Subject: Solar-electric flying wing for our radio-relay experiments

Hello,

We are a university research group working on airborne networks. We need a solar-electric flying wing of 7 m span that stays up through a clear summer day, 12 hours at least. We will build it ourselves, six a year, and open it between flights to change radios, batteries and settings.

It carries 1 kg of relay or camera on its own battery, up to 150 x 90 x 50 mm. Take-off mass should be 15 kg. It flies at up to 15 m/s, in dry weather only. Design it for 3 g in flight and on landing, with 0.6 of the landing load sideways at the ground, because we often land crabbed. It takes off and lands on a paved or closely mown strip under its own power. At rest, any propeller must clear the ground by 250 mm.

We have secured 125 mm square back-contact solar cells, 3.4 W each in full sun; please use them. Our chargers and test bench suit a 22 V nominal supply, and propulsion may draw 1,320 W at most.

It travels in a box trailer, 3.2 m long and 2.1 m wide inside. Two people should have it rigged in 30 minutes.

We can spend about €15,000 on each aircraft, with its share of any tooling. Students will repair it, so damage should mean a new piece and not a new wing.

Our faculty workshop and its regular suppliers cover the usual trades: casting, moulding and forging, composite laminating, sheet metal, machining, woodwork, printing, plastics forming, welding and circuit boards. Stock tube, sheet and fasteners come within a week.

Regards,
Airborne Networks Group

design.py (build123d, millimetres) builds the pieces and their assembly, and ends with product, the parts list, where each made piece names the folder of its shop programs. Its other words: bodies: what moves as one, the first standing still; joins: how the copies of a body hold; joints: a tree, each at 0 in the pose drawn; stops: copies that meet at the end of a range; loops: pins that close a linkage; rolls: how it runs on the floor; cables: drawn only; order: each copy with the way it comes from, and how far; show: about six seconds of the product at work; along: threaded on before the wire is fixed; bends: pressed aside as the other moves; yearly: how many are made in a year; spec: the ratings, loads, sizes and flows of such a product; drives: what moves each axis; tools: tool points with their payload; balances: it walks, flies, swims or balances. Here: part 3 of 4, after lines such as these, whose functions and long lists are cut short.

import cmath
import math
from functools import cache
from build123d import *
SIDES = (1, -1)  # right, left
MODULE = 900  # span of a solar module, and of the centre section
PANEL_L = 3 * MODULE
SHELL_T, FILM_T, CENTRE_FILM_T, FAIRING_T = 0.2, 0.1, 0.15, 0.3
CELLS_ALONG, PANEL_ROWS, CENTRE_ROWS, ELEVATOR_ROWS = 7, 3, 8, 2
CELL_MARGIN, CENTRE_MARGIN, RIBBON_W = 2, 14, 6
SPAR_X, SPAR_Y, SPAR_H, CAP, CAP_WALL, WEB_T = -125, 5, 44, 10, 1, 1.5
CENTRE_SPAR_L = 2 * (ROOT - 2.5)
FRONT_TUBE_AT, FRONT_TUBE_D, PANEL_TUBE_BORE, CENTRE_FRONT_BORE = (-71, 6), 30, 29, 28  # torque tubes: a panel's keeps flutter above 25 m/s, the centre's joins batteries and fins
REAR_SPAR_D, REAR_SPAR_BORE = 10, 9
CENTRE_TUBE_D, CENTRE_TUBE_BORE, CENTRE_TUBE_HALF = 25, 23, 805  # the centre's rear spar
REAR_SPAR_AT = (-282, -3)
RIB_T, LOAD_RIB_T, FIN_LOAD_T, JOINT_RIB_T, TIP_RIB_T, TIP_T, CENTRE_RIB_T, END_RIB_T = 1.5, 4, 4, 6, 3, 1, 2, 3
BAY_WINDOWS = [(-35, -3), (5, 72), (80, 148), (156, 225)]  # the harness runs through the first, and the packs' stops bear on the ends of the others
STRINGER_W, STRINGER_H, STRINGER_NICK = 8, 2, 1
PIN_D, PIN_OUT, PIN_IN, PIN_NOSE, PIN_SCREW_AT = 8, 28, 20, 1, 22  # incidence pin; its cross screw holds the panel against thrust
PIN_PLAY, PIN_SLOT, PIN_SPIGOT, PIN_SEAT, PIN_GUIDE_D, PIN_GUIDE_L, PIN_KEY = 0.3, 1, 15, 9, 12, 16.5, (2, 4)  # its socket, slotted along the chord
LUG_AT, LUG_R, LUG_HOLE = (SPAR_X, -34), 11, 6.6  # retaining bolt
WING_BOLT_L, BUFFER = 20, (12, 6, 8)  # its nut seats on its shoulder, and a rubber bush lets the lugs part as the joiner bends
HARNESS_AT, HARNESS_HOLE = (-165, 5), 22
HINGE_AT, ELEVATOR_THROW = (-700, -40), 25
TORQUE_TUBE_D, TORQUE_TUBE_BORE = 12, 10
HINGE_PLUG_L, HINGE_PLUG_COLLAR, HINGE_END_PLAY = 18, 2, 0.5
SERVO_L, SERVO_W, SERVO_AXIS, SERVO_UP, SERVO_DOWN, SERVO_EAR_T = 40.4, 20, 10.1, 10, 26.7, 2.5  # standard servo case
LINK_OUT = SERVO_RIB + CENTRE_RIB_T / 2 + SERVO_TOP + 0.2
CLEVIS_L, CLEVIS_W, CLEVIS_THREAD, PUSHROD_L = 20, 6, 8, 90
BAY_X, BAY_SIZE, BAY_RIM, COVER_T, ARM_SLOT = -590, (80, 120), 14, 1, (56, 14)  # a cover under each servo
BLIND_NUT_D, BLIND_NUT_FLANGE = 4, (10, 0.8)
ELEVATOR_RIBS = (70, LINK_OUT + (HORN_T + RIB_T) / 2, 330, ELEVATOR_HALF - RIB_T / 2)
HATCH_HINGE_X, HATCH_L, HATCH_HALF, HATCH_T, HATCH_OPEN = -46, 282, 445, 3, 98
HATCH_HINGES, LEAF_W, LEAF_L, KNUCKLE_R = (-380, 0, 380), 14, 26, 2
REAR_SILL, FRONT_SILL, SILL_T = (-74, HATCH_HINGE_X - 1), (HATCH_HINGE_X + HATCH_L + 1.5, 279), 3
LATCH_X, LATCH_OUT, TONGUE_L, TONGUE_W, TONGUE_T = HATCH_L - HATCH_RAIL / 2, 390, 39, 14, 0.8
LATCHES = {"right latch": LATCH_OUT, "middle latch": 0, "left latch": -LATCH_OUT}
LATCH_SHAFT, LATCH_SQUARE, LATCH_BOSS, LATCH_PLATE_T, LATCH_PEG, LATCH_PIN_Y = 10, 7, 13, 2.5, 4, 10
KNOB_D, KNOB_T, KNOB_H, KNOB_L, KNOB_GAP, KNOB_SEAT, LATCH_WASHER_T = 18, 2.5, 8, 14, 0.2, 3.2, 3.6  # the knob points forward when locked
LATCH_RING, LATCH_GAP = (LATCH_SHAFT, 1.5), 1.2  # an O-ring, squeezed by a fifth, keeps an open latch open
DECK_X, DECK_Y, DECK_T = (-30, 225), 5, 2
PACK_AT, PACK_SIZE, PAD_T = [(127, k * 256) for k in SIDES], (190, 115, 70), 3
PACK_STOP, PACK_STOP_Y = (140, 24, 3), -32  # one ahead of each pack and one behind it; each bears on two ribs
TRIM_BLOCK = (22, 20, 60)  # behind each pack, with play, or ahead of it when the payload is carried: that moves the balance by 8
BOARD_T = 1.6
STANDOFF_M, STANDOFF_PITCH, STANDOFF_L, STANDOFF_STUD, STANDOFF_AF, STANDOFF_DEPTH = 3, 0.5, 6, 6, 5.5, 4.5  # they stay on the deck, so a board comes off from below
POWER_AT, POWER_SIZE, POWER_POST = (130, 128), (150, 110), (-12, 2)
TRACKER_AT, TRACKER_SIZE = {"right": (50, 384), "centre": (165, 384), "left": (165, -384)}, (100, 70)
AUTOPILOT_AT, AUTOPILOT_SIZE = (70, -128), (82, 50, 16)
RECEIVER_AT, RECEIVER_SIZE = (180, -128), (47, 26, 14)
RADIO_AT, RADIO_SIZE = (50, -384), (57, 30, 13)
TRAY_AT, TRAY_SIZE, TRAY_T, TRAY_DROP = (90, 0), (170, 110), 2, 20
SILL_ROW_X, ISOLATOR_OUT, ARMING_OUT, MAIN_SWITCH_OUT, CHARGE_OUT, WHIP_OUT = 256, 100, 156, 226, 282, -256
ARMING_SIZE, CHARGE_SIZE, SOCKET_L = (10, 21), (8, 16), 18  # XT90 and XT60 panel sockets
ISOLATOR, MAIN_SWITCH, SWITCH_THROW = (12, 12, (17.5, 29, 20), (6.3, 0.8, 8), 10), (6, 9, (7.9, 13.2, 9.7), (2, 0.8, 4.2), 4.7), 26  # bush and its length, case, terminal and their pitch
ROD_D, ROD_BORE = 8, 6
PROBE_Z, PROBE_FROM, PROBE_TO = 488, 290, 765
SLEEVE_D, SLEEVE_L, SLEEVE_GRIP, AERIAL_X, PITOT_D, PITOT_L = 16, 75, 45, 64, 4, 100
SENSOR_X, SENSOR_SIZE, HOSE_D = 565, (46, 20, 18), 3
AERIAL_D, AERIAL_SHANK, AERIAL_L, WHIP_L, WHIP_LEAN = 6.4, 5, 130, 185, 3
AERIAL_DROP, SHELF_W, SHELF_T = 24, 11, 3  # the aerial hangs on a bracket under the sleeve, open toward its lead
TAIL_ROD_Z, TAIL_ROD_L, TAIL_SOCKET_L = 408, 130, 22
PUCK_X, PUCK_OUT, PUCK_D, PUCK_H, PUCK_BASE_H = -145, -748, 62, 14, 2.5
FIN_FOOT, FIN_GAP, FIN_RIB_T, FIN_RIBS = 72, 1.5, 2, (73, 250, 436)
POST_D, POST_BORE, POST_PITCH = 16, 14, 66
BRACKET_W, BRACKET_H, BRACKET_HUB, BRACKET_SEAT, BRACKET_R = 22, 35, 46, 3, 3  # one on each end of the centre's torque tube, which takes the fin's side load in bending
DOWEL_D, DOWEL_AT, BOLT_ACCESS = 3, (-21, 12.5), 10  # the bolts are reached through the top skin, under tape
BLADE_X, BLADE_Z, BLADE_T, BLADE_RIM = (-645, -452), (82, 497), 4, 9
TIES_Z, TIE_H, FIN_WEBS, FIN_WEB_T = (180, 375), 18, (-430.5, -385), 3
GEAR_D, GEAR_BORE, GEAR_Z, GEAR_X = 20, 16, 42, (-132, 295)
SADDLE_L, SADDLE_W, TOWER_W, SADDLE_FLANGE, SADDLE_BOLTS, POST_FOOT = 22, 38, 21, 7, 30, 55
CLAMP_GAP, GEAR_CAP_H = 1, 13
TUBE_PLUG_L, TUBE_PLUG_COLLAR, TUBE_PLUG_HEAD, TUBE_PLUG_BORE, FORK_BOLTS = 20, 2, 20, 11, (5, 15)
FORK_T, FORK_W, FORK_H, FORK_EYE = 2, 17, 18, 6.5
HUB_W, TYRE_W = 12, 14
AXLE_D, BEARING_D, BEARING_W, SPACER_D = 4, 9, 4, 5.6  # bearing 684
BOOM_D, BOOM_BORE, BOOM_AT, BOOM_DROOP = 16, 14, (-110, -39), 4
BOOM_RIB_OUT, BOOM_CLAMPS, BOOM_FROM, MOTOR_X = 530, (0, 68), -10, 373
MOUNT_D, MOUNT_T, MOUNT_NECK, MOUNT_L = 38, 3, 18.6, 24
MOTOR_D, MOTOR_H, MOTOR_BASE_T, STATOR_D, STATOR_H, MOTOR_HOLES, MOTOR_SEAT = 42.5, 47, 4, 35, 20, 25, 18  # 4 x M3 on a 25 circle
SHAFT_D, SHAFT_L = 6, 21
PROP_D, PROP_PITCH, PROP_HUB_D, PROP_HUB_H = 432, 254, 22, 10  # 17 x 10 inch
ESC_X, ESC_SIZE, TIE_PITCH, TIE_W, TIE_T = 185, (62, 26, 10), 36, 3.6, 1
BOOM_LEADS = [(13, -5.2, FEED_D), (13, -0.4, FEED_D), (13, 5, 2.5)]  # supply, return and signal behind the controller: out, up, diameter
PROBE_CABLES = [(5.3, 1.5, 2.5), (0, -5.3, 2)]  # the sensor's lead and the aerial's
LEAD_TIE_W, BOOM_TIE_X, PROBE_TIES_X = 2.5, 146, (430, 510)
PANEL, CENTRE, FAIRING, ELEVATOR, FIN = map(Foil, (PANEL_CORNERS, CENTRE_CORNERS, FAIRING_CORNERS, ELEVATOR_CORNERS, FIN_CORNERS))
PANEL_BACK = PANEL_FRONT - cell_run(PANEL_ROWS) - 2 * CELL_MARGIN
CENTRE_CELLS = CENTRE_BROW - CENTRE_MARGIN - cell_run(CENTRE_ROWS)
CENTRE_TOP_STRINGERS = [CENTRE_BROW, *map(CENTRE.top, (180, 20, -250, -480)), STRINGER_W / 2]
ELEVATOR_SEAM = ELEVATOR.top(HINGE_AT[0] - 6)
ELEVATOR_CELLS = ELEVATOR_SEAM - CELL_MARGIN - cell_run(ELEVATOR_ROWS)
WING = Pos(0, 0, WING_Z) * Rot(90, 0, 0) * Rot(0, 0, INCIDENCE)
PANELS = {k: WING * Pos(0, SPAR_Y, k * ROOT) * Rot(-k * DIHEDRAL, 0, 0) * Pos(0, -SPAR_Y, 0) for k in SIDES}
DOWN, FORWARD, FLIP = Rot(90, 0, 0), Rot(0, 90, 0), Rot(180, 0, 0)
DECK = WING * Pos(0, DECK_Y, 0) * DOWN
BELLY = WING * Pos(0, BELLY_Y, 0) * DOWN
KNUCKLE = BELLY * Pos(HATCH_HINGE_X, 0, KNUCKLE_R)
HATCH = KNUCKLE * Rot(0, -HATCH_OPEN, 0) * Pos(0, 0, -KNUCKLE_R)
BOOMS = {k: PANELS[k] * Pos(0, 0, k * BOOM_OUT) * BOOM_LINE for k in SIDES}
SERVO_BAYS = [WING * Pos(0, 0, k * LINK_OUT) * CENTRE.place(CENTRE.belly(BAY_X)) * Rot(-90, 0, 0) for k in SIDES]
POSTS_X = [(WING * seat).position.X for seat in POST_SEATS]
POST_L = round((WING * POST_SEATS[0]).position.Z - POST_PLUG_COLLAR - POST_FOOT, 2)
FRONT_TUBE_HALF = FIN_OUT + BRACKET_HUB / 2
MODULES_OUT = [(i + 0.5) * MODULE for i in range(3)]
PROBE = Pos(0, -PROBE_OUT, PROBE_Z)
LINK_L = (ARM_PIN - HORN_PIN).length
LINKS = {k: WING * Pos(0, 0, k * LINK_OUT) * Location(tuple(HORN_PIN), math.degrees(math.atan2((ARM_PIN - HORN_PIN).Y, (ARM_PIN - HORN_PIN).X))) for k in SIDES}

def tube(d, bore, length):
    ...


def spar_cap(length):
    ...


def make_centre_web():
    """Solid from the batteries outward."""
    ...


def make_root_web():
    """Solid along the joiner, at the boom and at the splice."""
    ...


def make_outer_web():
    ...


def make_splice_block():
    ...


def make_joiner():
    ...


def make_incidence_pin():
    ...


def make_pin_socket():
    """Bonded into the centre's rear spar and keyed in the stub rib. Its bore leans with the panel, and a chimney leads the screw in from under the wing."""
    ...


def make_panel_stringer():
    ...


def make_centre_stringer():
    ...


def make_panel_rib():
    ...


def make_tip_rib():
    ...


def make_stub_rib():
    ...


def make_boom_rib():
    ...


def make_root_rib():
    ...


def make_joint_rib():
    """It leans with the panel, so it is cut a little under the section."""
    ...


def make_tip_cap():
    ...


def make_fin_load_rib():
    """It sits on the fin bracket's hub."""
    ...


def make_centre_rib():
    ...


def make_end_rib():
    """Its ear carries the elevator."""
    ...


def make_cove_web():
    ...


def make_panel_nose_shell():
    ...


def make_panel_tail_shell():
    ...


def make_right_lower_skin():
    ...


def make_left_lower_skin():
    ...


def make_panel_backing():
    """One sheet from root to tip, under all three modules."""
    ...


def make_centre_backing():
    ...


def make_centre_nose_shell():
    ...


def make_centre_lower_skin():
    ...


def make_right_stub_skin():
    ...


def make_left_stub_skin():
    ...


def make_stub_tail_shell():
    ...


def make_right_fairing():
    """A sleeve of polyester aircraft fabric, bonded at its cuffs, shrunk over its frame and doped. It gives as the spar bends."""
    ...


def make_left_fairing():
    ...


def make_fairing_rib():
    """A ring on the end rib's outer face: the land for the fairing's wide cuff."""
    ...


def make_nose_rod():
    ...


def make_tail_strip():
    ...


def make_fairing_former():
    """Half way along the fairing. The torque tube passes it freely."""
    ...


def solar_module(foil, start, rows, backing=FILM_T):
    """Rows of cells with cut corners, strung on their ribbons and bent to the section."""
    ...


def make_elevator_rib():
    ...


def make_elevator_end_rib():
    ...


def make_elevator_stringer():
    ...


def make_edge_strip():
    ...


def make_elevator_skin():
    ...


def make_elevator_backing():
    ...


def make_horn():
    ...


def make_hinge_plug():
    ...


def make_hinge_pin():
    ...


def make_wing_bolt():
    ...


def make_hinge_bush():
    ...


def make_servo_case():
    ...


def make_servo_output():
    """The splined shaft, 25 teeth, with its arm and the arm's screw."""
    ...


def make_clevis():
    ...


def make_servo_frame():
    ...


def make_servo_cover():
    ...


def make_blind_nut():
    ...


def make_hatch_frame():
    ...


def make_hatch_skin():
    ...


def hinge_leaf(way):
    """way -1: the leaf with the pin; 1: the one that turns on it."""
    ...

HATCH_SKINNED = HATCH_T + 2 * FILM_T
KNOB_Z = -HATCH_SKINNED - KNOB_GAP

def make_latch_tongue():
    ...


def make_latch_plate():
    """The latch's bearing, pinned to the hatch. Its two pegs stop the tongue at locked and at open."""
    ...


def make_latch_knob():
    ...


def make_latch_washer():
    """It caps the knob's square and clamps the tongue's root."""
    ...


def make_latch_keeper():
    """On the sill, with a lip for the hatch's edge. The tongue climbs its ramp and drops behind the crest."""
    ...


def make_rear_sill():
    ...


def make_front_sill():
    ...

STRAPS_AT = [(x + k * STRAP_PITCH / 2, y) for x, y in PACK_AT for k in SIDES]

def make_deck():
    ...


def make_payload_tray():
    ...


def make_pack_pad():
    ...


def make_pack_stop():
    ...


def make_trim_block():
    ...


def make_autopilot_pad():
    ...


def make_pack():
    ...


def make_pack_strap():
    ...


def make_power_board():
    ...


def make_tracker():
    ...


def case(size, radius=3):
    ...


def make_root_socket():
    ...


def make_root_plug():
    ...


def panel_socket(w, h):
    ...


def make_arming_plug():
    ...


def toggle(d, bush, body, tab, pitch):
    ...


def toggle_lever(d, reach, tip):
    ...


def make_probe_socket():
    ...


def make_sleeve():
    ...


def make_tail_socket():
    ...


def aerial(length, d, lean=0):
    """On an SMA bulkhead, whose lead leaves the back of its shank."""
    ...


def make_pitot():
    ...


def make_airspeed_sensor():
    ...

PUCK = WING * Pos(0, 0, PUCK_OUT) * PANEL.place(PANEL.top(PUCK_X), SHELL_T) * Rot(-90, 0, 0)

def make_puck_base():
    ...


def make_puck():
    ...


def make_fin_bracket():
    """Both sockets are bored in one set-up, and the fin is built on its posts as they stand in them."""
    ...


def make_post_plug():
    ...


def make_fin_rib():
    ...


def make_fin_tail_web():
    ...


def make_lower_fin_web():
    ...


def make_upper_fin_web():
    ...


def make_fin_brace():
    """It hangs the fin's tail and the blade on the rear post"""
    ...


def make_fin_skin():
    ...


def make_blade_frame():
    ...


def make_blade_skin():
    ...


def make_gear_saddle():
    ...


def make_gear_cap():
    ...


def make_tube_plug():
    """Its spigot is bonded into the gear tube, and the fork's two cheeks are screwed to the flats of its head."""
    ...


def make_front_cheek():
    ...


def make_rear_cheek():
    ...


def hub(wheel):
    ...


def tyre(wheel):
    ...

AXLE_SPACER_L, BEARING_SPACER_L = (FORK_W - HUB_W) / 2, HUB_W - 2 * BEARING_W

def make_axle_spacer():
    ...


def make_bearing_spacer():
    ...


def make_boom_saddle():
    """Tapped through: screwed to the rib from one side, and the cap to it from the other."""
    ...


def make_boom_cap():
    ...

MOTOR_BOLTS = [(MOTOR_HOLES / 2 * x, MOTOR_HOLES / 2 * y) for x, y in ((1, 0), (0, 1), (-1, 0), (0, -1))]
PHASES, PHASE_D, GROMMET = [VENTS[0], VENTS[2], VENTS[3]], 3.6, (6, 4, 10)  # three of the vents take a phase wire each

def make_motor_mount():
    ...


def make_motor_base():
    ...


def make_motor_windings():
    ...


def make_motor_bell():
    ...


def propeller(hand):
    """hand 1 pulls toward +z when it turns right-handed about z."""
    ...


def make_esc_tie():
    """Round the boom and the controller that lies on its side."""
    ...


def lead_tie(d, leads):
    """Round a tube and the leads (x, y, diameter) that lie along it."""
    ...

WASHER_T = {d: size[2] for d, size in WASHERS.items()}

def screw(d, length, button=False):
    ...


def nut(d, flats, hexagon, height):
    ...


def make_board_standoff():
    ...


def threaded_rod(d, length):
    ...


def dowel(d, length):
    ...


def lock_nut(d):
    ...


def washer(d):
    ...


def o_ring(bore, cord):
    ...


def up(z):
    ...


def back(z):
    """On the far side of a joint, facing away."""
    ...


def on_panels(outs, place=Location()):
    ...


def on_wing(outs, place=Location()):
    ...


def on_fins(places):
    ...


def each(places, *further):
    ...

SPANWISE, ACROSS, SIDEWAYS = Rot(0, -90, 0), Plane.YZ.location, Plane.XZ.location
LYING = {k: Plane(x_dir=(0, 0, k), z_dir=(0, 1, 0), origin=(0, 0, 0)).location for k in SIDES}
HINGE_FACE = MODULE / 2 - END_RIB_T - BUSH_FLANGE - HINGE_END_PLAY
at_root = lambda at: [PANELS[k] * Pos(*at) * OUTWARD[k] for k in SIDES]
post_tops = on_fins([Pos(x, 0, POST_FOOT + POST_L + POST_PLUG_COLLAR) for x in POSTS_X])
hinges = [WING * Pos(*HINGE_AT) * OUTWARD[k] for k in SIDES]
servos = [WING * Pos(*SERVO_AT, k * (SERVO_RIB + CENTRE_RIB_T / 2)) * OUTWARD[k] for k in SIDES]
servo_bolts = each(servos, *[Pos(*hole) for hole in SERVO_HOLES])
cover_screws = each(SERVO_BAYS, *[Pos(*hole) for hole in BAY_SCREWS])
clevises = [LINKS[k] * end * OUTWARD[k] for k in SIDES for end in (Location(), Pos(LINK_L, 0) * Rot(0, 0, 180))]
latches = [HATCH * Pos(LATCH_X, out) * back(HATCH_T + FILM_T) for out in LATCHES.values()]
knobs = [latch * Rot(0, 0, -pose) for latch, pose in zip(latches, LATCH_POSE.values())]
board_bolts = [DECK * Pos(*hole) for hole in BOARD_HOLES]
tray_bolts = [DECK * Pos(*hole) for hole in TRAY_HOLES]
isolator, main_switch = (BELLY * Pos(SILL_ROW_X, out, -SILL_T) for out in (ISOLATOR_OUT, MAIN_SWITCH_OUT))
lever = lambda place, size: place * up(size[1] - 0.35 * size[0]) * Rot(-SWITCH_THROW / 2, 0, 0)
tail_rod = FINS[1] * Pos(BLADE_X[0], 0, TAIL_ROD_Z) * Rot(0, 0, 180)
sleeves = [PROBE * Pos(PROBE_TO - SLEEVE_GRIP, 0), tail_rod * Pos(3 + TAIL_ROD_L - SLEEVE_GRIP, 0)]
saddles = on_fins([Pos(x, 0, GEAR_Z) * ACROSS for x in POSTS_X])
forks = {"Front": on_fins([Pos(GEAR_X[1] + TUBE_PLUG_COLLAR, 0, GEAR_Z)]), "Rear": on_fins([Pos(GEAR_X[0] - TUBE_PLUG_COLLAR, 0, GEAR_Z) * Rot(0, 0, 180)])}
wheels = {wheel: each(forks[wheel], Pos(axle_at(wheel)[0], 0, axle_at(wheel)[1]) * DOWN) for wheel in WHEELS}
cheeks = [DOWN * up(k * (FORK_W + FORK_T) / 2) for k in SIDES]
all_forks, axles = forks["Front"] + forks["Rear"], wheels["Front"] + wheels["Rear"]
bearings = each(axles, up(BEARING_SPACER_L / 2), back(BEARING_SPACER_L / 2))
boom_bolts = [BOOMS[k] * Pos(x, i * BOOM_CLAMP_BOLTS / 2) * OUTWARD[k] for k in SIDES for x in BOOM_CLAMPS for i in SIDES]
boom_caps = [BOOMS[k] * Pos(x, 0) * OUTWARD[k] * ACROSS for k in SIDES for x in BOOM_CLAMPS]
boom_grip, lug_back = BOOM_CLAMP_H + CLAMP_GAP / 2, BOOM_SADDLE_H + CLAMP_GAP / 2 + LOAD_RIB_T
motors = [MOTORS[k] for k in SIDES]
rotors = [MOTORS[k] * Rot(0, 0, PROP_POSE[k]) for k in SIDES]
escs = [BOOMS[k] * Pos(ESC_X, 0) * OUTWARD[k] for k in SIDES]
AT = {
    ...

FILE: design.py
    "Panel backing": on_panels([PANEL_L / 2]),
    "Panel solar module": on_panels(MODULES_OUT),
    "Incidence pin": at_root(REAR_SPAR_AT),
    "Pin screw": [PANELS[k] * Pos(*REAR_SPAR_AT, -k * PIN_SCREW_AT) * DOWN * up(PIN_SEAT) for k in SIDES],
    "Root plug": at_root(HARNESS_AT),
    "Wing bolt": each(at_root(LUG_AT), up(-JOINT_RIB_T - WASHER_T[6])),
    "Wing buffer": each(at_root(LUG_AT), up(LOAD_RIB_T)),
    "Wing washer": each(at_root(LUG_AT), up(WING_BOLT_L - JOINT_RIB_T - 2 * WASHER_T[6]), back(JOINT_RIB_T)),
    "Wing nut": each(at_root(LUG_AT), back(JOINT_RIB_T + WASHER_T[6])),
    "Elevator spar": [WING * Pos(*HINGE_AT, HINGE_PLUG_COLLAR - HINGE_FACE)],
    "Elevator rib": on_wing(ELEVATOR_RIBS[:-1]),
    "Elevator end rib": on_wing(ELEVATOR_RIBS[-1:]),
    "Elevator stringer": [WING * ELEVATOR.chord(ELEVATOR_SEAM, STRINGER_W, -STRINGER_H / 2) * LYING[1]],
    "Edge strip": [WING],
    "Elevator skin": [WING],
    "Elevator backing": [WING],
    "Elevator solar module": [WING],
    "Horn": on_wing([LINK_OUT], Pos(*HINGE_AT)),
    "Hinge plug": each(hinges, up(HINGE_FACE)),
    "Hinge pin": each(hinges, up(HINGE_FACE)),
    "Hinge bush": each(hinges, up(MODULE / 2 - END_RIB_T) * FLIP),
    "Servo case": servos,
    "Servo output": [servos[0], servos[1] * Rot(0, 0, 180)],
    "Servo screw": each(servo_bolts, up(SERVO_EAR_T + WASHER_T[3])),
    "Servo washer": each(servo_bolts, up(SERVO_EAR_T)),
    "Servo nut": each(servo_bolts, back(CENTRE_RIB_T)),
    "Servo frame": each(SERVO_BAYS, up(-SILL_T / 2)),
    "Blind nut": each(cover_screws, back(SILL_T)),
    "Servo cover": each(SERVO_BAYS, up(FILM_T + COVER_T / 2)),
    "Cover screw": each(cover_screws, up(FILM_T + COVER_T)),
    "Pushrod": [LINKS[k] * Pos((LINK_L + PUSHROD_L) / 2, 0) * FORWARD for k in SIDES],
    "Clevis": clevises,
    "Clevis nut": each(clevises, Pos(CLEVIS_L, 0) * FORWARD),
    "Clevis pin": each(clevises, up(CLEVIS_W / 2)),
    "Clevis pin nut": each(clevises, back(CLEVIS_W / 2)),
    "Hatch frame": [HATCH * up(-HATCH_T / 2)],
    "Hatch skin": [HATCH * up(-HATCH_T - FILM_T / 2), HATCH * up(FILM_T / 2)],
    "Sill hinge leaf": [KNUCKLE * Pos(0, y) for y in HATCH_HINGES],
    "Hatch hinge leaf": [HATCH * Pos(0, y, KNUCKLE_R) for y in HATCH_HINGES],
    "Latch plate": latches,
    "Latch knob": knobs,
    "Latch screw": each(knobs, back(KNOB_SEAT - KNOB_Z)),
    "Latch ring": each(latches, back(HATCH_SKINNED + LATCH_GAP / 2)),
    "Latch tongue": each(knobs, up(LATCH_PLATE_T + TONGUE_T / 2)),
    "Latch washer": each(knobs, up(LATCH_PLATE_T + TONGUE_T)),
    "Latch nut": each(knobs, up(LATCH_PLATE_T + TONGUE_T + LATCH_WASHER_T)),
    "Latch keeper": [BELLY * Pos(HATCH_HINGE_X + LATCH_X, out) * back(HATCH_T + FILM_T) for out in LATCHES.values()],
    "Power board": [DECK * Pos(*POWER_AT, STANDOFF_L)],
    "Tracker": [DECK * Pos(*at, STANDOFF_L) for at in TRACKER_AT.values()],
    "Board standoff": board_bolts,
    "Board washer": each(board_bolts, up(STANDOFF_L + BOARD_T)),
    "Board screw": each(board_bolts, up(STANDOFF_L + BOARD_T + WASHER_T[3])),
    "Board nut": each(board_bolts, back(DECK_T)),
    "Autopilot pad": [DECK * Pos(*AUTOPILOT_AT, PAD_T / 2)],
    "Autopilot": [DECK * Pos(*AUTOPILOT_AT, PAD_T)],
    "Receiver": [DECK * Pos(*RECEIVER_AT)],
    "Data radio": [DECK * Pos(*RADIO_AT)],
    "Tray standoff": tray_bolts,
    "Tray screw": each(tray_bolts, back(DECK_T)) + each(tray_bolts, up(TRAY_DROP + TRAY_T)),
    "Payload tray": [DECK * Pos(*TRAY_AT, TRAY_DROP + TRAY_T / 2)],
    "Pack pad": [DECK * Pos(*at, PAD_T / 2) for at in PACK_AT],
    "Pack stop": [WING * Pos(x, PACK_STOP_Y, out) * SPANWISE for _, out in PACK_AT for x in (BAY_WINDOWS[-1][1] - PACK_STOP[2] / 2, BAY_WINDOWS[1][0] + PACK_STOP[2] / 2)],
    "Trim block": [WING * Pos(BAY_WINDOWS[1][0] + PACK_STOP[2] + TRIM_BLOCK[0] / 2, PACK_STOP_Y, out) for _, out in PACK_AT],
    "Battery pack": [DECK * Pos(*at, PAD_T) for at in PACK_AT],
    "Pack strap": [DECK * Pos(*at) for at in STRAPS_AT],
    "Array isolator": [isolator],
    "Isolator lever": [lever(isolator, ISOLATOR)],
    "Isolator nut": [isolator * up(SILL_T)],
    "Main switch": [main_switch],
    "Main switch lever": [lever(main_switch, MAIN_SWITCH)],
    "Main switch nut": [main_switch * up(SILL_T)],
    "Charge socket": [BELLY * Pos(SILL_ROW_X, CHARGE_OUT)],
    "Arming socket": [BELLY * Pos(SILL_ROW_X, ARMING_OUT)],
    "Arming plug": [BELLY * Pos(SILL_ROW_X, ARMING_OUT)],
    "Whip aerial": [BELLY * Pos(SILL_ROW_X, WHIP_OUT)],
    "Probe socket": [PROBE * Pos(PROBE_FROM, 0)],
    "Probe rod": [PROBE * Pos(PROBE_FROM + 2, 0) * FORWARD],
    "Probe tie": [PROBE * Pos(x, 0) * ACROSS for x in PROBE_TIES_X],
    "Airspeed sensor": [PROBE * Pos(SENSOR_X, 0)],
    "Pitot tube": [sleeves[0] * Pos(SLEEVE_GRIP + 10, 0) * FORWARD],
    "Sleeve": sleeves,
    "Rod aerial": each(sleeves, Pos(AERIAL_X, 0) * back(AERIAL_DROP)),
    "Tail socket": [tail_rod],
    "Tail rod": [tail_rod * Pos(3, 0) * FORWARD],
    "Puck base": [PUCK],
    "Positioning puck": [PUCK * up(PUCK_BASE_H)],
    "Front post": on_fins([Pos(POSTS_X[0], 0, POST_FOOT)]),
    "Rear post": on_fins([Pos(POSTS_X[1], 0, POST_FOOT)]),
    "Post plug": post_tops,
    "Fin rib": on_fins([up(z) for z in FIN_RIBS]),
    "Fin tail web": on_fins([Pos(FIN_WEBS[0], 0) * ACROSS]),
    "Lower fin web": on_fins([Pos(FIN_WEBS[1], 0) * ACROSS]),
    "Upper fin web": on_fins([Pos(FIN_WEBS[1], 0) * ACROSS]),
    "Fin brace": on_fins([SIDEWAYS]),
    "Fin skin": on_fins([Location()]),
    "Blade frame": on_fins([SIDEWAYS]),
    "Blade skin": on_fins([SIDEWAYS * up(k * (BLADE_T + FILM_T) / 2) for k in SIDES]),
    "Gear saddle": saddles,
    "Gear cap": each(saddles, Rot(0, 0, 180)),
    "Gear screw": each(saddles, *[Pos(k * SADDLE_BOLTS / 2, 0) * DOWN * up(GEAR_CAP_H + CLAMP_GAP / 2) for k in SIDES]),
    "Gear tube": on_fins([Pos(GEAR_X[0], 0, GEAR_Z) * FORWARD]),
    "Tube plug": each(all_forks, FORWARD),
    "Front cheek": each(forks["Front"], *cheeks),
    "Rear cheek": each(forks["Rear"], *cheeks),
    "Fork screw": each(all_forks, *[Pos(x, 0) * DOWN * side(FORK_W / 2 + FORK_T) for x in FORK_BOLTS for side in (up, back)]),
    "Front hub": wheels["Front"],
    "Front tyre": wheels["Front"],
    "Rear hub": wheels["Rear"],
    "Rear tyre": wheels["Rear"],
    "Bearing inner ring": bearings,
    "Bearing outer ring": bearings,
    "Bearing spacer": each(axles, up(-BEARING_SPACER_L / 2)),
    "Axle spacer": each(axles, up(HUB_W / 2), back(HUB_W / 2)),
    "Axle washer": each(axles, up(FORK_W / 2 + FORK_T), back(FORK_W / 2 + FORK_T)),
    "Axle bolt": each(axles, up(FORK_W / 2 + FORK_T + WASHER_T[4])),
    "Axle nut": each(axles, back(FORK_W / 2 + FORK_T + WASHER_T[4])),
    "Boom": [BOOMS[k] * Pos(BOOM_FROM, 0) * FORWARD for k in SIDES],
    "Boom saddle": each(boom_caps, Rot(0, 0, 180)),
    "Boom cap": boom_caps,
    "Boom cap screw": each(boom_bolts, up(boom_grip)),
    "Boom washer": each(boom_bolts, back(lug_back)),
    "Boom saddle screw": each(boom_bolts, back(lug_back + WASHER_T[3])),
    "Motor mount": motors,
    "Motor screw": each(motors, *[Pos(*at) * back(MOUNT_T) for at in MOTOR_BOLTS]),
    "Wire grommet": [BOOMS[k] * Pos(MOTOR_X, y, k * out) * FORWARD * FLIP for k in SIDES for y, out in PHASES],
    "Motor base": motors,
    "Motor windings": motors,
    "Motor bell": rotors,
    "Right propeller": each(rotors[:1], up(MOTOR_H)),
    "Left propeller": each(rotors[1:], up(MOTOR_H)),
    "Propeller washer": each(rotors, up(MOTOR_H + PROP_HUB_H)),
    "Propeller nut": each(rotors, up(MOTOR_H + PROP_HUB_H + WASHER_T[6])),
    "Motor controller": each(escs, up(BOOM_D / 2)),
    "Controller tie": each(escs, *[Pos(k * TIE_PITCH / 2, 0) * ACROSS for k in SIDES]),
    "Lead tie": [BOOMS[k] * Pos(BOOM_TIE_X, 0) * Rot(0, -90 * k, 0) for k in SIDES],
}


def copies(name, shape):
    return [place * shape for place in AT[name]]


if __name__ == "__main__":
    assembly = Compound(children=[
        *copies("Centre spar cap", spar_cap(CENTRE_SPAR_L)),  # Centre spar cap
        *copies("Centre web", make_centre_web()),  # Centre web
        *copies("Centre rear spar", tube(CENTRE_TUBE_D, CENTRE_TUBE_BORE, 2 * CENTRE_TUBE_HALF)),  # Centre rear spar
        *copies("Centre torque tube", tube(FRONT_TUBE_D, CENTRE_FRONT_BORE, 2 * FRONT_TUBE_HALF)),  # Centre torque tube
        *copies("Pin socket", make_pin_socket()),  # Pin socket
        *copies("Stub rib", make_stub_rib()),  # Stub rib
        *copies("Centre rib", make_centre_rib()),  # Centre rib
        *copies("End rib", make_end_rib()),  # End rib
        *copies("Fin load rib", make_fin_load_rib()),  # Fin load rib
        *copies("Joint rib", make_joint_rib()),  # Joint rib
        *copies("Centre stringer", make_centre_stringer()),  # Centre stringer
        *copies("Cove web", make_cove_web()),  # Cove web
        *copies("Deck", make_deck()),  # Deck
        *copies("Rear sill", make_rear_sill()),  # Rear sill
        *copies("Front sill", make_front_sill()),  # Front sill
        *copies("Centre backing", make_centre_backing()),  # Centre backing
        *copies("Centre nose shell", make_centre_nose_shell()),  # Centre nose shell
        *copies("Centre lower skin", make_centre_lower_skin()),  # Centre lower skin
        *copies("Centre solar module", solar_module(CENTRE, CENTRE_CELLS, CENTRE_ROWS, CENTRE_FILM_T)),  # Centre solar module
        *copies("Right fairing", make_right_fairing()),  # Right fairing
        *copies("Left fairing", make_left_fairing()),  # Left fairing
        *copies("Fairing rib", make_fairing_rib()),  # Fairing rib
        *copies("Fairing former", make_fairing_former()),  # Fairing former
        *copies("Nose rod", make_nose_rod()),  # Nose rod
        *copies("Tail strip", make_tail_strip()),  # Tail strip
        *copies("Right stub skin", make_right_stub_skin()),  # Right stub skin
        *copies("Left stub skin", make_left_stub_skin()),  # Left stub skin
        *copies("Stub tail shell", make_stub_tail_shell()),  # Stub tail shell
        *copies("Fin bracket", make_fin_bracket()),  # Fin bracket
        *copies("Bracket bolt", screw(4, 12, True)),  # Bracket bolt
        *copies("Bracket dowel", dowel(DOWEL_D, BRACKET_W + 2 * FIN_LOAD_T)),  # Bracket dowel
        *copies("Root socket", make_root_socket()),  # Root socket
        *copies("Joiner", make_joiner()),  # Joiner
        *copies("Panel spar cap", spar_cap(PANEL_L)),  # Panel spar cap
        *copies("Root web", make_root_web()),  # Root web
        *copies("Outer web", make_outer_web()),  # Outer web

        *copies("Panel rear spar", tube(REAR_SPAR_D, REAR_SPAR_BORE, PANEL_L)),  # Panel rear spar
        *copies("Panel torque tube", tube(FRONT_TUBE_D, PANEL_TUBE_BORE, PANEL_L)),  # Panel torque tube
        *copies("Splice block", make_splice_block()),  # Splice block
        *copies("Panel rib", make_panel_rib()),  # Panel rib
        *copies("Root rib", make_root_rib()),  # Root rib
        *copies("Boom rib", make_boom_rib()),  # Boom rib
        *copies("Tip rib", make_tip_rib()),  # Tip rib
        *copies("Tip cap", make_tip_cap()),  # Tip cap
        *copies("Panel stringer", make_panel_stringer()),  # Panel stringer
        *copies("Panel nose shell", make_panel_nose_shell()),  # Panel nose shell
        *copies("Panel tail shell", make_panel_tail_shell()),  # Panel tail shell
        *copies("Right lower skin", make_right_lower_skin()),  # Right lower skin
        *copies("Left lower skin", make_left_lower_skin()),  # Left lower skin
        *copies("Panel backing", make_panel_backing()),  # Panel backing
        *copies("Panel solar module", solar_module(PANEL, PANEL_BACK + CELL_MARGIN, PANEL_ROWS)),  # Panel solar module
        *copies("Incidence pin", make_incidence_pin()),  # Incidence pin
        *copies("Pin screw", screw(4, 12)),  # Pin screw
        *copies("Root plug", make_root_plug()),  # Root plug
        *copies("Wing bolt", make_wing_bolt()),  # Wing bolt
        *copies("Wing buffer", tube(*BUFFER)),  # Wing buffer
        *copies("Wing washer", washer(6)),  # Wing washer
        *copies("Wing nut", lock_nut(5)),  # Wing nut
        *copies("Elevator spar", tube(TORQUE_TUBE_D, TORQUE_TUBE_BORE, 2 * (HINGE_FACE - HINGE_PLUG_COLLAR))),  # Elevator spar
        *copies("Elevator rib", make_elevator_rib()),  # Elevator rib
        *copies("Elevator end rib", make_elevator_end_rib()),  # Elevator end rib
        *copies("Elevator stringer", make_elevator_stringer()),  # Elevator stringer
        *copies("Edge strip", make_edge_strip()),  # Edge strip
        *copies("Elevator skin", make_elevator_skin()),  # Elevator skin
        *copies("Elevator backing", make_elevator_backing()),  # Elevator backing
        *copies("Elevator solar module", solar_module(ELEVATOR, ELEVATOR_CELLS, ELEVATOR_ROWS)),  # Elevator solar module
        *copies("Horn", make_horn()),  # Horn
        *copies("Hinge plug", make_hinge_plug()),  # Hinge plug
        *copies("Hinge pin", make_hinge_pin()),  # Hinge pin
        *copies("Hinge bush", make_hinge_bush()),  # Hinge bush
        *copies("Servo case", make_servo_case()),  # Servo case
        *copies("Servo output", make_servo_output()),  # Servo output
        *copies("Servo screw", screw(3, 10, True)),  # Servo screw
        *copies("Servo washer", washer(3)),  # Servo washer
        *copies("Servo nut", lock_nut(3)),  # Servo nut
        *copies("Servo frame", make_servo_frame()),  # Servo frame
        *copies("Blind nut", make_blind_nut()),  # Blind nut
        *copies("Servo cover", make_servo_cover()),  # Servo cover
        *copies("Cover screw", screw(3, 6, True)),  # Cover screw
        *copies("Pushrod", threaded_rod(3, PUSHROD_L)),  # Pushrod
        *copies("Clevis", make_clevis()),  # Clevis
        *copies("Clevis nut", nut(3, 5.5, 2.4, 2.4)),  # Clevis nut
        *copies("Clevis pin", screw(2, 10)),  # Clevis pin
        *copies("Clevis pin nut", lock_nut(2)),  # Clevis pin nut
        *copies("Hatch frame", make_hatch_frame()),  # Hatch frame
        *copies("Hatch skin", make_hatch_skin()),  # Hatch skin
        *copies("Sill hinge leaf", hinge_leaf(-1)),  # Sill hinge leaf
        *copies("Hatch hinge leaf", hinge_leaf(1)),  # Hatch hinge leaf
        *copies("Latch plate", make_latch_plate()),  # Latch plate
        *copies("Latch knob", make_latch_knob()),  # Latch knob
        *copies("Latch screw", screw(4, 20, True)),  # Latch screw
        *copies("Latch ring", o_ring(*LATCH_RING)),  # Latch ring
        *copies("Latch washer", make_latch_washer()),  # Latch washer
        *copies("Latch tongue", make_latch_tongue()),  # Latch tongue
        *copies("Latch nut", lock_nut(4)),  # Latch nut
        *copies("Latch keeper", make_latch_keeper()),  # Latch keeper
        *copies("Power board", make_power_board()),  # Power board
        *copies("Tracker", make_tracker()),  # Tracker
        *copies("Board standoff", make_board_standoff()),  # Board standoff
        *copies("Board washer", washer(3)),  # Board washer
        *copies("Board screw", screw(3, 6, True)),  # Board screw
        *copies("Board nut", nut(3, 5.5, 2.4, 2.4)),  # Board nut
        *copies("Autopilot pad", make_autopilot_pad()),  # Autopilot pad
        *copies("Autopilot", case(AUTOPILOT_SIZE)),  # Autopilot
        *copies("Receiver", case(RECEIVER_SIZE)),  # Receiver
        *copies("Data radio", case(RADIO_SIZE)),  # Data radio
        *copies("Tray standoff", nut(3, 5.5, TRAY_DROP, TRAY_DROP)),  # Tray standoff
        *copies("Tray screw", screw(3, 8, True)),  # Tray screw
        *copies("Payload tray", make_payload_tray()),  # Payload tray
        *copies("Pack pad", make_pack_pad()),  # Pack pad
        *copies("Pack stop", make_pack_stop()),  # Pack stop
        *copies("Trim block", make_trim_block()),  # Trim block
        *copies("Battery pack", make_pack()),  # Battery pack
        *copies("Pack strap", make_pack_strap()),  # Pack strap
        *copies("Array isolator", toggle(*ISOLATOR)),  # Array isolator
        *copies("Isolator lever", toggle_lever(ISOLATOR[0], 14, 5)),  # Isolator lever
        *copies("Isolator nut", nut(12, 14, 2.5, 2.5)),  # Isolator nut
        *copies("Main switch", toggle(*MAIN_SWITCH)),  # Main switch
        *copies("Main switch lever", toggle_lever(MAIN_SWITCH[0], 7, 2.4)),  # Main switch lever
        *copies("Main switch nut", nut(6, 8, 2, 2)),  # Main switch nut
        *copies("Charge socket", panel_socket(*CHARGE_SIZE)),  # Charge socket
        *copies("Arming socket", panel_socket(*ARMING_SIZE)),  # Arming socket
        *copies("Arming plug", make_arming_plug()),  # Arming plug
        *copies("Whip aerial", aerial(WHIP_L, 7, WHIP_LEAN)),  # Whip aerial
        *copies("Probe socket", make_probe_socket()),  # Probe socket
        *copies("Probe rod", tube(ROD_D, ROD_BORE, PROBE_TO - PROBE_FROM - 2)),  # Probe rod
        *copies("Probe tie", lead_tie(ROD_D, PROBE_CABLES)),  # Probe tie
        *copies("Airspeed sensor", make_airspeed_sensor()),  # Airspeed sensor
        *copies("Pitot tube", make_pitot()),  # Pitot tube
        *copies("Sleeve", make_sleeve()),  # Sleeve
        *copies("Rod aerial", aerial(AERIAL_L, 9)),  # Rod aerial
        *copies("Tail socket", make_tail_socket()),  # Tail socket
        *copies("Tail rod", tube(ROD_D, ROD_BORE, TAIL_ROD_L)),  # Tail rod
        *copies("Puck base", make_puck_base()),  # Puck base
        *copies("Positioning puck", make_puck()),  # Positioning puck
        *copies("Front post", tube(POST_D, POST_BORE, POST_L)),  # Front post
        *copies("Rear post", tube(POST_D, POST_BORE, POST_L)),  # Rear post
        *copies("Post plug", make_post_plug()),  # Post plug
        *copies("Fin rib", make_fin_rib()),  # Fin rib
        *copies("Fin tail web", make_fin_tail_web()),  # Fin tail web
        *copies("Lower fin web", make_lower_fin_web()),  # Lower fin web
        *copies("Upper fin web", make_upper_fin_web()),  # Upper fin web
        *copies("Fin brace", make_fin_brace()),  # Fin brace
        *copies("Fin skin", make_fin_skin()),  # Fin skin
        *copies("Blade frame", make_blade_frame()),  # Blade frame
        *copies("Blade skin", make_blade_skin()),  # Blade skin
        *copies("Gear saddle", make_gear_saddle()),  # Gear saddle
        *copies("Gear cap", make_gear_cap()),  # Gear cap
        *copies("Gear screw", screw(3, 20)),  # Gear screw
        *copies("Gear tube", tube(GEAR_D, GEAR_BORE, GEAR_X[1] - GEAR_X[0])),  # Gear tube
        *copies("Tube plug", make_tube_plug()),  # Tube plug
        *copies("Front cheek", make_front_cheek()),  # Front cheek
        *copies("Rear cheek", make_rear_cheek()),  # Rear cheek
        *copies("Fork screw", screw(3, 8, True)),  # Fork screw
        *copies("Front hub", hub("Front")),  # Front hub
        *copies("Front tyre", tyre("Front")),  # Front tyre
        *copies("Rear hub", hub("Rear")),  # Rear hub
        *copies("Rear tyre", tyre("Rear")),  # Rear tyre
        *copies("Bearing inner ring", tube(SPACER_D, AXLE_D, BEARING_W)),  # Bearing inner ring
        *copies("Bearing outer ring", tube(BEARING_D, SPACER_D + 0.2, BEARING_W)),  # Bearing outer ring
        *copies("Bearing spacer", make_bearing_spacer()),  # Bearing spacer
        *copies("Axle spacer", make_axle_spacer()),  # Axle spacer
        *copies("Axle washer", washer(4)),  # Axle washer
        *copies("Axle bolt", screw(4, 30, True)),  # Axle bolt
        *copies("Axle nut", lock_nut(4)),  # Axle nut
        *copies("Boom", tube(BOOM_D, BOOM_BORE, MOTOR_X - MOUNT_T - BOOM_FROM)),  # Boom
        *copies("Boom saddle", make_boom_saddle()),  # Boom saddle
        *copies("Boom cap", make_boom_cap()),  # Boom cap
        *copies("Boom cap screw", screw(3, 16)),  # Boom cap screw
        *copies("Boom washer", washer(3)),  # Boom washer
        *copies("Boom saddle screw", screw(3, 10, True)),  # Boom saddle screw
        *copies("Motor mount", make_motor_mount()),  # Motor mount
        *copies("Motor screw", screw(3, 6)),  # Motor screw
        *copies("Wire grommet", tube(*GROMMET)),  # Wire grommet
        *copies("Motor base", make_motor_base()),  # Motor base
        *copies("Motor windings", make_motor_windings()),  # Motor windings
        *copies("Motor bell", make_motor_bell()),  # Motor bell
        *copies("Right propeller", propeller(1)),  # Right propeller
        *copies("Left propeller", propeller(-1)),  # Left propeller
        *copies("Propeller washer", washer(6)),  # Propeller washer
        *copies("Propeller nut", lock_nut(6)),  # Propeller nut
        *copies("Motor controller", case(ESC_SIZE)),  # Motor controller
        *copies("Controller tie", make_esc_tie()),  # Controller tie
        *copies("Lead tie", lead_tie(BOOM_D, BOOM_LEADS)),  # Lead tie
    ])

# ---------------------------------------------------------------- the product

BLACK, CHARCOAL, WHITE, CELLS, CARBON = "#1c1c1e plastic", "#2b2c2e plastic", "#e6e6e2 plastic", "#1b1f33 plastic", "#161617 plastic"
PAINTED, ANODISED = "#262728 paint", "black anodised"
PLY, PC, PET, ALU = "plywood", "PC", "PET", "aluminium 6061-T6"


def carbon(section, length, area, kind="pultruded"):
    return {"bought": f"{kind} carbon fibre tube {section}, {length:.0f} long", "material": "carbon fibre", "finish": CARBON, "grams": round(area * length * 0.00155, 1)}


def round_carbon(d, bore, length, kind="roll-wrapped"):
    return carbon(f"{d} x {bore}", length, math.pi / 4 * (d * d - bore * bore), kind)


def unit(name, material, finish, grams, **more):
    return {"bought": name, "material": material, "finish": finish, "grams": grams, **more}


def thread(d, pitch, start, end, male=False):
    return {"male": male, "d": d, "pitch": pitch, "from": list(start), "to": list(end)}


def cells(rows):
    count = rows * CELLS_ALONG
    return unit(f"flexible solar module, {count} back-contact cells 125 mm, {count * 0.58:.1f} V {count * 3.4:.0f} W, with bypass diodes", "silicon in film", CELLS, round(count * 6.2))


MADE = {
    **dict.fromkeys(("Centre web", "Root web", "Outer web", "Centre rib", "Fin load rib", "Panel rib", "Root rib", "Elevator rib", "Deck", "Payload tray", "Fin rib", "Lower fin web", "Upper fin web"), (PLY, "plywood")),
    **dict.fromkeys(("End rib", "Joint rib", "Boom rib", "Tip cap", "Cove web", "Elevator end rib", "Rear sill", "Front sill", "Hatch frame", "Fin tail web", "Blade frame"), (PLY, PAINTED)),
    **dict.fromkeys(("Centre stringer", "Panel stringer", "Elevator stringer"), ("spruce", "spruce")),
    "Edge strip": ("spruce", PAINTED),
    **dict.fromkeys(("Centre nose shell", "Panel nose shell", "Panel tail shell", "Stub tail shell", "Right stub skin", "Left stub skin", "Fin skin"), (PC, CHARCOAL)),
    **dict.fromkeys(("Centre lower skin", "Elevator skin", "Hatch skin", "Blade skin"), (PET, CHARCOAL)),
    **dict.fromkeys(("Right lower skin", "Left lower skin"), (PET, "#5e2456 plastic")),
    **dict.fromkeys(("Centre backing", "Panel backing", "Elevator backing"), (PET, WHITE)),
    **dict.fromkeys(("Right fairing", "Left fairing"), ("fabric", "#303235 paint")),
    "Joiner": ("aluminium 7075-T6", "aluminium"),
    **dict.fromkeys(("Fin bracket", "Incidence pin", "Hinge plug", "Horn", "Post plug", "Axle spacer", "Bearing spacer"), (ALU, "aluminium")),
    **dict.fromkeys(("Gear saddle", "Gear cap", "Tube plug", "Boom saddle", "Boom cap", "Motor mount"), (ALU, ANODISED)),
    **dict.fromkeys(("Front cheek", "Rear cheek"), (ALU, ANODISED)),
    **dict.fromkeys(("Probe socket", "Tail socket", "Puck base"), ("PA12", BLACK)),
    "Sleeve": ("PA12", "#c8324a plastic"),
    **dict.fromkeys(("Pack pad", "Autopilot pad"), ("foam", "black foam")),
    **dict.fromkeys(("Power board", "Tracker"), ("FR4", "green plastic")),
    **dict.fromkeys(("Stub rib", "Servo frame", "Pack stop"), (PLY, "plywood")),
    "Servo cover": (PLY, PAINTED),
    "Pin socket": ("PA12", BLACK),
    **dict.fromkeys(("Tip rib", "Fairing rib", "Fairing former", "Fin brace"), (PLY, "plywood")),
    **dict.fromkeys(("Splice block", "Nose rod", "Tail strip", "Trim block"), ("spruce", "spruce")),
    **dict.fromkeys(("Latch plate", "Latch knob", "Latch washer", "Latch keeper"), ("PA12", BLACK)),
    "Latch tongue": ("stainless spring steel 301", "stainless steel"),
}
# Screws in tapped holes, and plain nuts, go in with medium threadlocker; the screws of the boom clamps take 0.3 N m, those of the gear clamps 0.5
STANDARD = {
    "Bracket bolt": "ISO7380 M4x12", "Bracket dowel": "ISO2338 3x30", "Wing washer": "ISO7089 M6", "Wing nut": "ISO7040 M5",
    "Servo screw": "ISO7380 M3x10", "Servo washer": "ISO7089 M3", "Servo nut": "ISO10511 M3", "Pushrod": f"ROD M3x{PUSHROD_L}", "Clevis nut": "ISO4032 M3", "Clevis pin": "ISO4762 M2x10", "Clevis pin nut": "ISO10511 M2",
    "Latch screw": "ISO7380 M4x20", "Latch ring": "ORING 10x1.5", "Latch nut": "ISO10511 M4", "Board screw": "ISO7380 M3x6", "Board nut": "ISO4032 M3", "Tray screw": "ISO7380 M3x8",
    "Gear screw": "ISO4762 M3x20", "Fork screw": "ISO7380 M3x8", "Bearing inner ring": "BEARING 684", "Bearing outer ring": "BEARING 684", "Axle bolt": "ISO7380 M4x30", "Axle nut": "ISO10511 M4",
    "Boom cap screw": "ISO4762 M3x16", "Boom washer": "ISO7089 M3", "Boom saddle screw": "ISO7380 M3x10", "Motor screw": "ISO4762 M3x6", "Propeller washer": "ISO7089 M6", "Propeller nut": "ISO7040 M6",
    "Pin screw": "ISO4762 M4x12", "Cover screw": "ISO7380 M3x6", "Board washer": "NYLON M3", "Axle washer": "ISO7089 M4",
}
MOTOR = "brushless outrunner motor 3520, 280 KV, 25 V 30 A 600 W, shaft 6 with serrated propeller seat"
SERVO = "digital servo 40 x 20, steel gears 300:1, 6.8 V 1.5 A, 1.3 N m, with its 27 mm arm"
SWITCH = "toggle switch M12, on-off, SPST, 50 A 28 V DC"
SMALL_SWITCH = "miniature toggle switch M6 with a short lever, on-off, gold contacts, 0.1 A 28 V DC"
HINGE = "pinned nylon hinge 28 x 26"
CAP_AREA = CAP ** 2 - (CAP - 2 * CAP_WALL) ** 2
BOUGHT = {
    "Centre spar cap": carbon("square 10 x 10 x 1", CENTRE_SPAR_L, CAP_AREA),
    "Panel spar cap": carbon("square 10 x 10 x 1", PANEL_L, CAP_AREA),
    "Centre rear spar": round_carbon(CENTRE_TUBE_D, CENTRE_TUBE_BORE, 2 * CENTRE_TUBE_HALF),
    "Panel rear spar": round_carbon(REAR_SPAR_D, REAR_SPAR_BORE, PANEL_L),
    "Centre torque tube": round_carbon(FRONT_TUBE_D, CENTRE_FRONT_BORE, 2 * FRONT_TUBE_HALF, "roll-wrapped 0/45 degree"),
    "Panel torque tube": round_carbon(FRONT_TUBE_D, PANEL_TUBE_BORE, PANEL_L, "roll-wrapped 45 degree"),
    "Elevator spar": round_carbon(TORQUE_TUBE_D, TORQUE_TUBE_BORE, 2 * (HINGE_FACE - HINGE_PLUG_COLLAR)),
    "Front post": round_carbon(POST_D, POST_BORE, POST_L),
    "Rear post": round_carbon(POST_D, POST_BORE, POST_L),
    "Gear tube": round_carbon(GEAR_D, GEAR_BORE, GEAR_X[1] - GEAR_X[0]),
    "Boom": round_carbon(BOOM_D, BOOM_BORE, MOTOR_X - MOUNT_T - BOOM_FROM),
    "Probe rod": round_carbon(ROD_D, ROD_BORE, PROBE_TO - PROBE_FROM - 2),
    "Tail rod": round_carbon(ROD_D, ROD_BORE, TAIL_ROD_L),
    "Centre solar module": cells(CENTRE_ROWS),
    "Panel solar module": cells(PANEL_ROWS),
    "Elevator solar module": cells(ELEVATOR_ROWS),
    "Root socket": unit("wing connector socket, keyed, 4 power and 4 signal contacts, 40 A", "PA6", "green plastic", 9),
    "Root plug": unit("wing connector plug, keyed, 4 power and 4 signal contacts, 40 A", "PA6", "green plastic", 9),
    "Hinge pin": unit("shoulder screw 5 x 6, M4, 12.9", "alloy steel 12.9", "blackened steel", 3.4, threads=[thread(4, 0.7, (0, 0, -2), (0, 0, -8), True)]),
    "Wing bolt": unit("shoulder screw 6 x 20, M5, ISO 7379, 12.9", "alloy steel 12.9", "blackened steel", 8.2, threads=[thread(5, 0.8, (0, 0, -2.4), (0, 0, -9.5), True)]),
    "Wing buffer": unit("rubber bush 12 x 6 x 8, EPDM, 40 Shore A", "rubber", "black rubber", 0.8),
    "Hinge bush": unit("flanged plain bush 5 x 7 x 5, flange 11, plastic", "filled pa6 with solid lubricant", "dark grey plastic", 0.22),
    "Servo case": unit(SERVO, "pa6, glass-filled", BLACK, 57),
    "Servo output": unit(SERVO, "aluminium", "aluminium", 4),
    "Clevis": unit("aluminium clevis M3, slot 2.2, for an M2 pin", "aluminium", ANODISED, 1.4, threads=[thread(3, 0.5, (CLEVIS_L, 0, 0), (CLEVIS_L - CLEVIS_THREAD, 0, 0))]),
    "Sill hinge leaf": unit(HINGE, "PA6", BLACK, 0.6),
    "Hatch hinge leaf": unit(HINGE, "PA6", BLACK, 0.5),
    "Blind nut": unit("blind nut M3 for 3 mm plywood, flange 10, steel", "steel", "zinc steel", 0.6, threads=[thread(3, 0.5, (0, 0, BLIND_NUT_FLANGE[1]), (0, 0, 0.2 - SILL_T))]),
    "Board standoff": unit("male-female hexagon standoff M3 x 6 + 6, 5.5 across flats, brass", "brass", "brass", 1.41,
                           threads=[thread(3, 0.5, (0, 0, -0.75), (0, 0, -STANDOFF_STUD), True), thread(3, 0.5, (0, 0, STANDOFF_L), (0, 0, STANDOFF_L - STANDOFF_DEPTH))]),
    "Tray standoff": unit("aluminium pillar M3 x 20, tapped through, 5.5 across flats", "aluminium", "aluminium", 1.1, threads=[thread(3, 0.5, (0, 0, 0), (0, 0, TRAY_DROP))]),
    "Autopilot": unit("autopilot 5 V 2 W with inertial sensors, barometer and manual override multiplexer", "ABS", BLACK, 40),
    "Receiver": unit("radio control receiver 2.4 GHz, 5 V 0.5 W", "ABS", BLACK, 16),
    "Data radio": unit("data radio 900 MHz, two aerials, 5 V 4 W", "aluminium", "aluminium", 22),
    "Battery pack": unit("lithium-ion battery pack 6S10P of 18650 cells, 21.6 V 35 Ah, with 60 A fuse, thermistor and protection board (no charge over 20 A or outside 0 to 45 C)", "cells in shrink sleeve", "blue plastic", 2880),
    "Pack strap": unit("hook-and-loop battery strap 20 x 450", "fabric", "black fabric", 7),
    "Array isolator": unit(SWITCH, "brass", "nickel plated", 21, threads=[thread(12, 1, (0, 0, 0.5), (0, 0, 12), True)]),
    "Isolator lever": unit(SWITCH, "brass", "chrome", 5.5),
    "Isolator nut": unit("panel nut M12 x 1", "brass", "nickel plated", 1.2, threads=[thread(12, 1, (0, 0, 0), (0, 0, 2.5))]),
    "Main switch": unit(SMALL_SWITCH, "brass", "nickel plated", 3, threads=[thread(6, 0.75, (0, 0, 0.5), (0, 0, 9), True)]),
    "Main switch lever": unit(SMALL_SWITCH, "brass", "chrome", 0.5),
    "Main switch nut": unit("panel nut M6 x 0.75", "brass", "nickel plated", 0.4, threads=[thread(6, 0.75, (0, 0, 0), (0, 0, 2))]),
    "Charge socket": unit("XT60 panel socket, 60 A", "PA6", "yellow plastic", 6),
    "Arming socket": unit("XT90 panel socket, 90 A", "PA6", "yellow plastic", 10),
    "Arming plug": unit("XT90 anti-spark arming loop plug, 90 A", "PA6", "#c8324a plastic", 12),
    "Whip aerial": unit("whip aerial 185 on an SMA bulkhead", "TPE", BLACK, 12),
    "Rod aerial": unit("dipole aerial 130 on an SMA bulkhead", "TPE", BLACK, 14),
    "Pitot tube": unit("pitot tube 4 x 100", "aluminium", "aluminium", 3),
    "Airspeed sensor": unit("differential pressure airspeed sensor 5 V with its own static port, in a rod saddle", "ABS", BLACK, 12),
    "Positioning puck": unit("satellite positioning receiver with compass, 5 V 0.5 W", "ABS", "white plastic", 36),
    "Front hub": unit("aircraft wheel 72 x 14 with seats for bearings 684", "PA6", "grey plastic", 20),
    "Front tyre": unit("aircraft wheel 72 x 14 with seats for bearings 684", "rubber", "black rubber", 24),
    "Rear hub": unit("aircraft wheel 52 x 14 with seats for bearings 684", "PA6", "grey plastic", 11),
    "Rear tyre": unit("aircraft wheel 52 x 14 with seats for bearings 684", "rubber", "black rubber", 13),
    "Motor base": unit(MOTOR, "aluminium 7075", ANODISED, 28, threads=[thread(3, 0.5, (*at, 0), (*at, MOTOR_BASE_T)) for at in MOTOR_BOLTS]),
    "Motor windings": unit(MOTOR, "copper on silicon steel", "copper", 90),
    "Motor bell": unit(MOTOR, "aluminium and steel", ANODISED, 87, threads=[thread(SHAFT_D, 1, (0, 0, MOTOR_H + PROP_HUB_H - 2), (0, 0, MOTOR_H + SHAFT_L), True)]),
    "Right propeller": unit("carbon propeller 17 x 10, right-hand, bore 6", "carbon fibre", "#2a1d1a plastic", 42),
    "Left propeller": unit("carbon propeller 17 x 10, left-hand, bore 6", "carbon fibre", "#2a1d1a plastic", 42),
    "Motor controller": unit("brushless speed controller, sensorless, 6S 25 V 40 A, with current limit (set to 26 A) and 1000 uF input capacitors", "board in shrink sleeve", "#c9c9c4 plastic", 42),
    "Wire grommet": unit("silicone grommet sleeve 6 x 4 x 10", "silicone", "black rubber", 0.2),
    "Controller tie": unit("cable tie 3.6 x 140, nylon, 180 N", "pa66", BLACK, 0.6, flexible=True),
    **dict.fromkeys(("Lead tie", "Probe tie"), unit("cable tie 2.5 x 100, nylon, 80 N", "pa66", BLACK, 0.25, flexible=True)),
}
PIECES = {
    **{name: {"folder": name.lower().replace(" ", "_"), "material": material, "finish": finish} for name, (material, finish) in MADE.items()},
    **{name: {"bought": size} for name, size in STANDARD.items()},
    **BOUGHT,
}
for thin in ("Centre nose shell", "Panel nose shell", "Right lower skin", "Left lower skin", "Centre lower skin", "Elevator skin", "Right fairing", "Left fairing", "Latch tongue"):
    PIECES[thin]["flexible"] = True


def every(name):
    return [f"{name}-{i + 1}" for i in range(len(AT[name]))]


def share(name, i, parts=2):
    """The copies of one side (0 right, 1 left), or of one of several like joints."""
    names = every(name)
    return names[i * len(names) // parts:(i + 1) * len(names) // parts]


def one(name, i=0):
    return f"{name}-{i + 1}"


def place_of(copy):
    name, _, number = copy.rpartition("-")
    return AT[name][int(number) - 1]


def spot(place, x=0, y=0, z=0):
    return [round(v, 3) for v in (place * Pos(x, y, z)).position]


def way(place, x=0, y=0, z=1):
    return [round(v, 6) for v in ((place * Pos(x, y, z)).position - place.position).normalized()]


def put(names, toward, travel):
    return [{"put": [names] if isinstance(names, str) else names, "from": toward, "travel": travel}]


def fit(names, travel):
    """Each along its own axis; those that come the same way go together."""
    ways = {}
    for name in [names] if isinstance(names, str) else names:
        ways.setdefault(tuple(v + 0.0 for v in way(place_of(name))), []).append(name)
    return [{"put": together, "from": list(toward), "travel": travel} for toward, together in ways.items()]


def first(*names):
    return [{"put": list(names)}]


def group(name, steps, toward, travel):
    return [{"group": name, "steps": steps}] + put("@" + name, toward, travel)


def glue(names, *others):
    return [[name, other, "glue"] for name in ([names] if isinstance(names, str) else names) for other in others]


def pairs(names, others, join):
    return [[a, b, join] for a, b in zip(names, others)]


HAND = ("Right", "Left")
UPWARD, DOWNWARD, AHEAD, ASTERN = way(WING, 0, 1, 0), way(WING, 0, -1, 0), way(WING, 1, 0, 0), way(WING, -1, 0, 0)
STUB_RIBS = every("Stub rib")
CENTRE_WEBS, CENTRE_FRAMES = every("Centre web"), every("Centre rib")
joins, order = [], []

# Centre section: spar, ribs and deck
CENTRE_TUBES, TOP_STRINGERS = ["Centre rear spar-1", "Centre torque tube-1"], len(CENTRE_TOP_STRINGERS)
joins += glue(every("Centre spar cap"), *CENTRE_WEBS) + glue(CENTRE_FRAMES + every("End rib"), *CENTRE_WEBS, *CENTRE_TUBES) + glue(STUB_RIBS + every("Joint rib"), *CENTRE_WEBS)
joins += glue(["Deck-1", "Rear sill-1", "Front sill-1", "Cove web-1", *every("Centre stringer")], *CENTRE_FRAMES) + glue(["Deck-1", "Rear sill-1", "Front sill-1", *every("Centre stringer")], *every("End rib"))
joins += pairs(every("Hinge bush"), every("End rib"), "glue") + glue("Probe socket-1", "Centre rib-5") + glue(["Arming socket-1", "Charge socket-1", "Whip aerial-1", *every("Latch keeper")], "Front sill-1")
joins += glue("Cove web-1", every("Centre stringer")[TOP_STRINGERS - 1], every("Centre stringer")[-1])
order += first("Centre web-1") + put(every("Centre spar cap"), AHEAD, 30) + put("Centre web-2", AHEAD, 30)
for i, k in enumerate(SIDES):
    order += put(share("Centre rib", i), [0, -k, 0], 900)
order += put(CENTRE_TUBES, [0, -1, 0], 1300) + put("Deck-1", [0, -1, 0], 900) + put(["Rear sill-1", "Front sill-1"], DOWNWARD, 30) + put("Cove web-1", ASTERN, 30) + fit(every("Latch keeper"), 20)
for i, k in enumerate(SIDES):
    order += put(share("Pack stop", i), [0, -k, 0], 270) + put(one("End rib", i), [0, -k, 0], 450)
    order += group(f"{HAND[i]} servo frame", first(one("Servo frame", i)) + fit(share("Blind nut", i), 10), way(SERVO_BAYS[i]), 20)
    joins += glue(share("Pack stop", i), *share("Centre rib", i)[1:]) + glue(one("Servo frame", i), share("Centre rib", i)[1], "Centre lower skin-1", *share("Blind nut", i))
order += fit(every("Centre stringer"), 20) + fit(every("Hinge bush"), 15) + put("Probe socket-1", [0, 1, 0], 20)

# Servos and equipment, while the top is open
for i in range(2):
    order += put([one("Servo case", i), one("Servo output", i)], way(servos[i]), 40)
order += fit(every("Servo washer"), 15) + fit(every("Servo screw"), 20) + fit(every("Servo nut"), 15)
order += fit(every("Board standoff"), 20) + fit(every("Board nut"), 12) + fit(["Power board-1", *every("Tracker")], 100) + fit(every("Board washer"), 15) + fit(every("Board screw"), 20)
order += fit(every("Tray standoff"), 80) + fit(every("Tray screw")[:4], 12) + fit("Payload tray-1", 80) + fit(every("Tray screw")[4:], 20)
order += fit(["Autopilot pad-1", "Receiver-1", "Data radio-1", *every("Pack pad")], 100) + fit("Autopilot-1", 100)
order += [{"put": every("Pack strap"), "in_place": "threaded"}]  # through the deck, and left hanging open
order += put(["Array isolator-1", "Isolator lever-1"], UPWARD, 40) + put(["Main switch-1", "Main switch lever-1"], UPWARD, 30) + fit(["Isolator nut-1", "Main switch nut-1", "Arming socket-1", "Charge socket-1"], 40)
joins += glue(["Autopilot pad-1", "Receiver-1", "Data radio-1", *every("Pack pad")], "Deck-1") + glue("Autopilot-1", "Autopilot pad-1")  # the three boxes peel off: they sit on foam or hook-and-loop tape

# Fin brackets, stubs and fairings
for i, k in enumerate(SIDES):
    outboard, inboard, (inner, outer), stub = [0, -k, 0], [0, k, 0], share("Fin load rib", i), [f"{HAND[i]} stub skin-1", one("Stub tail shell", i)]
    bracket, land, former, edges = one("Fin bracket", i), one("Fairing rib", i), one("Fairing former", i), [one("Nose rod", i), one("Tail strip", i)]
    steps = first(bracket) + put(inner, inboard, 20) + put(outer, outboard, 20) + put(one("Bracket dowel", i), outboard, 40)
    order += put([land, former], outboard, 420) + group(f"{HAND[i]} fin mount", steps, outboard, 160) + put(edges[0], AHEAD, 30) + put(edges[1], ASTERN, 30)
    order += put(one("Pin socket", i), outboard, 50) + put(STUB_RIBS[i], outboard, 30) + put(stub[0], outboard, 150) + put(stub[1], ASTERN, 80)
    order += put(f"{HAND[i]} fairing-1", outboard, 420) + put(one("Joint rib", i), outboard, 20) + fit(one("Root socket", i), 25)
    joins += glue([inner, outer, former], *CENTRE_WEBS, "Centre rear spar-1") + glue(bracket, "Centre torque tube-1", inner, outer, one("Bracket dowel", i)) + glue(land, one("End rib", i)) + glue(edges, land, inner)
    joins += glue(f"{HAND[i]} fairing-1", land, former, *stub) + glue(stub, inner, outer, STUB_RIBS[i]) + glue(one("Root socket", i), one("Joint rib", i)) + glue(one("Pin socket", i), "Centre rear spar-1", STUB_RIBS[i])

order += put("Centre lower skin-1", DOWNWARD, 40) + put("Centre nose shell-1", AHEAD, 80) + put("Centre backing-1", UPWARD, 80) + put("Centre solar module-1", UPWARD, 80)
joins += glue("Centre backing-1", *every("Centre stringer")[:TOP_STRINGERS]) + glue("Centre lower skin-1", *every("Centre stringer")[TOP_STRINGERS:], "Rear sill-1") + glue("Centre nose shell-1", "Centre stringer-1", "Front sill-1")
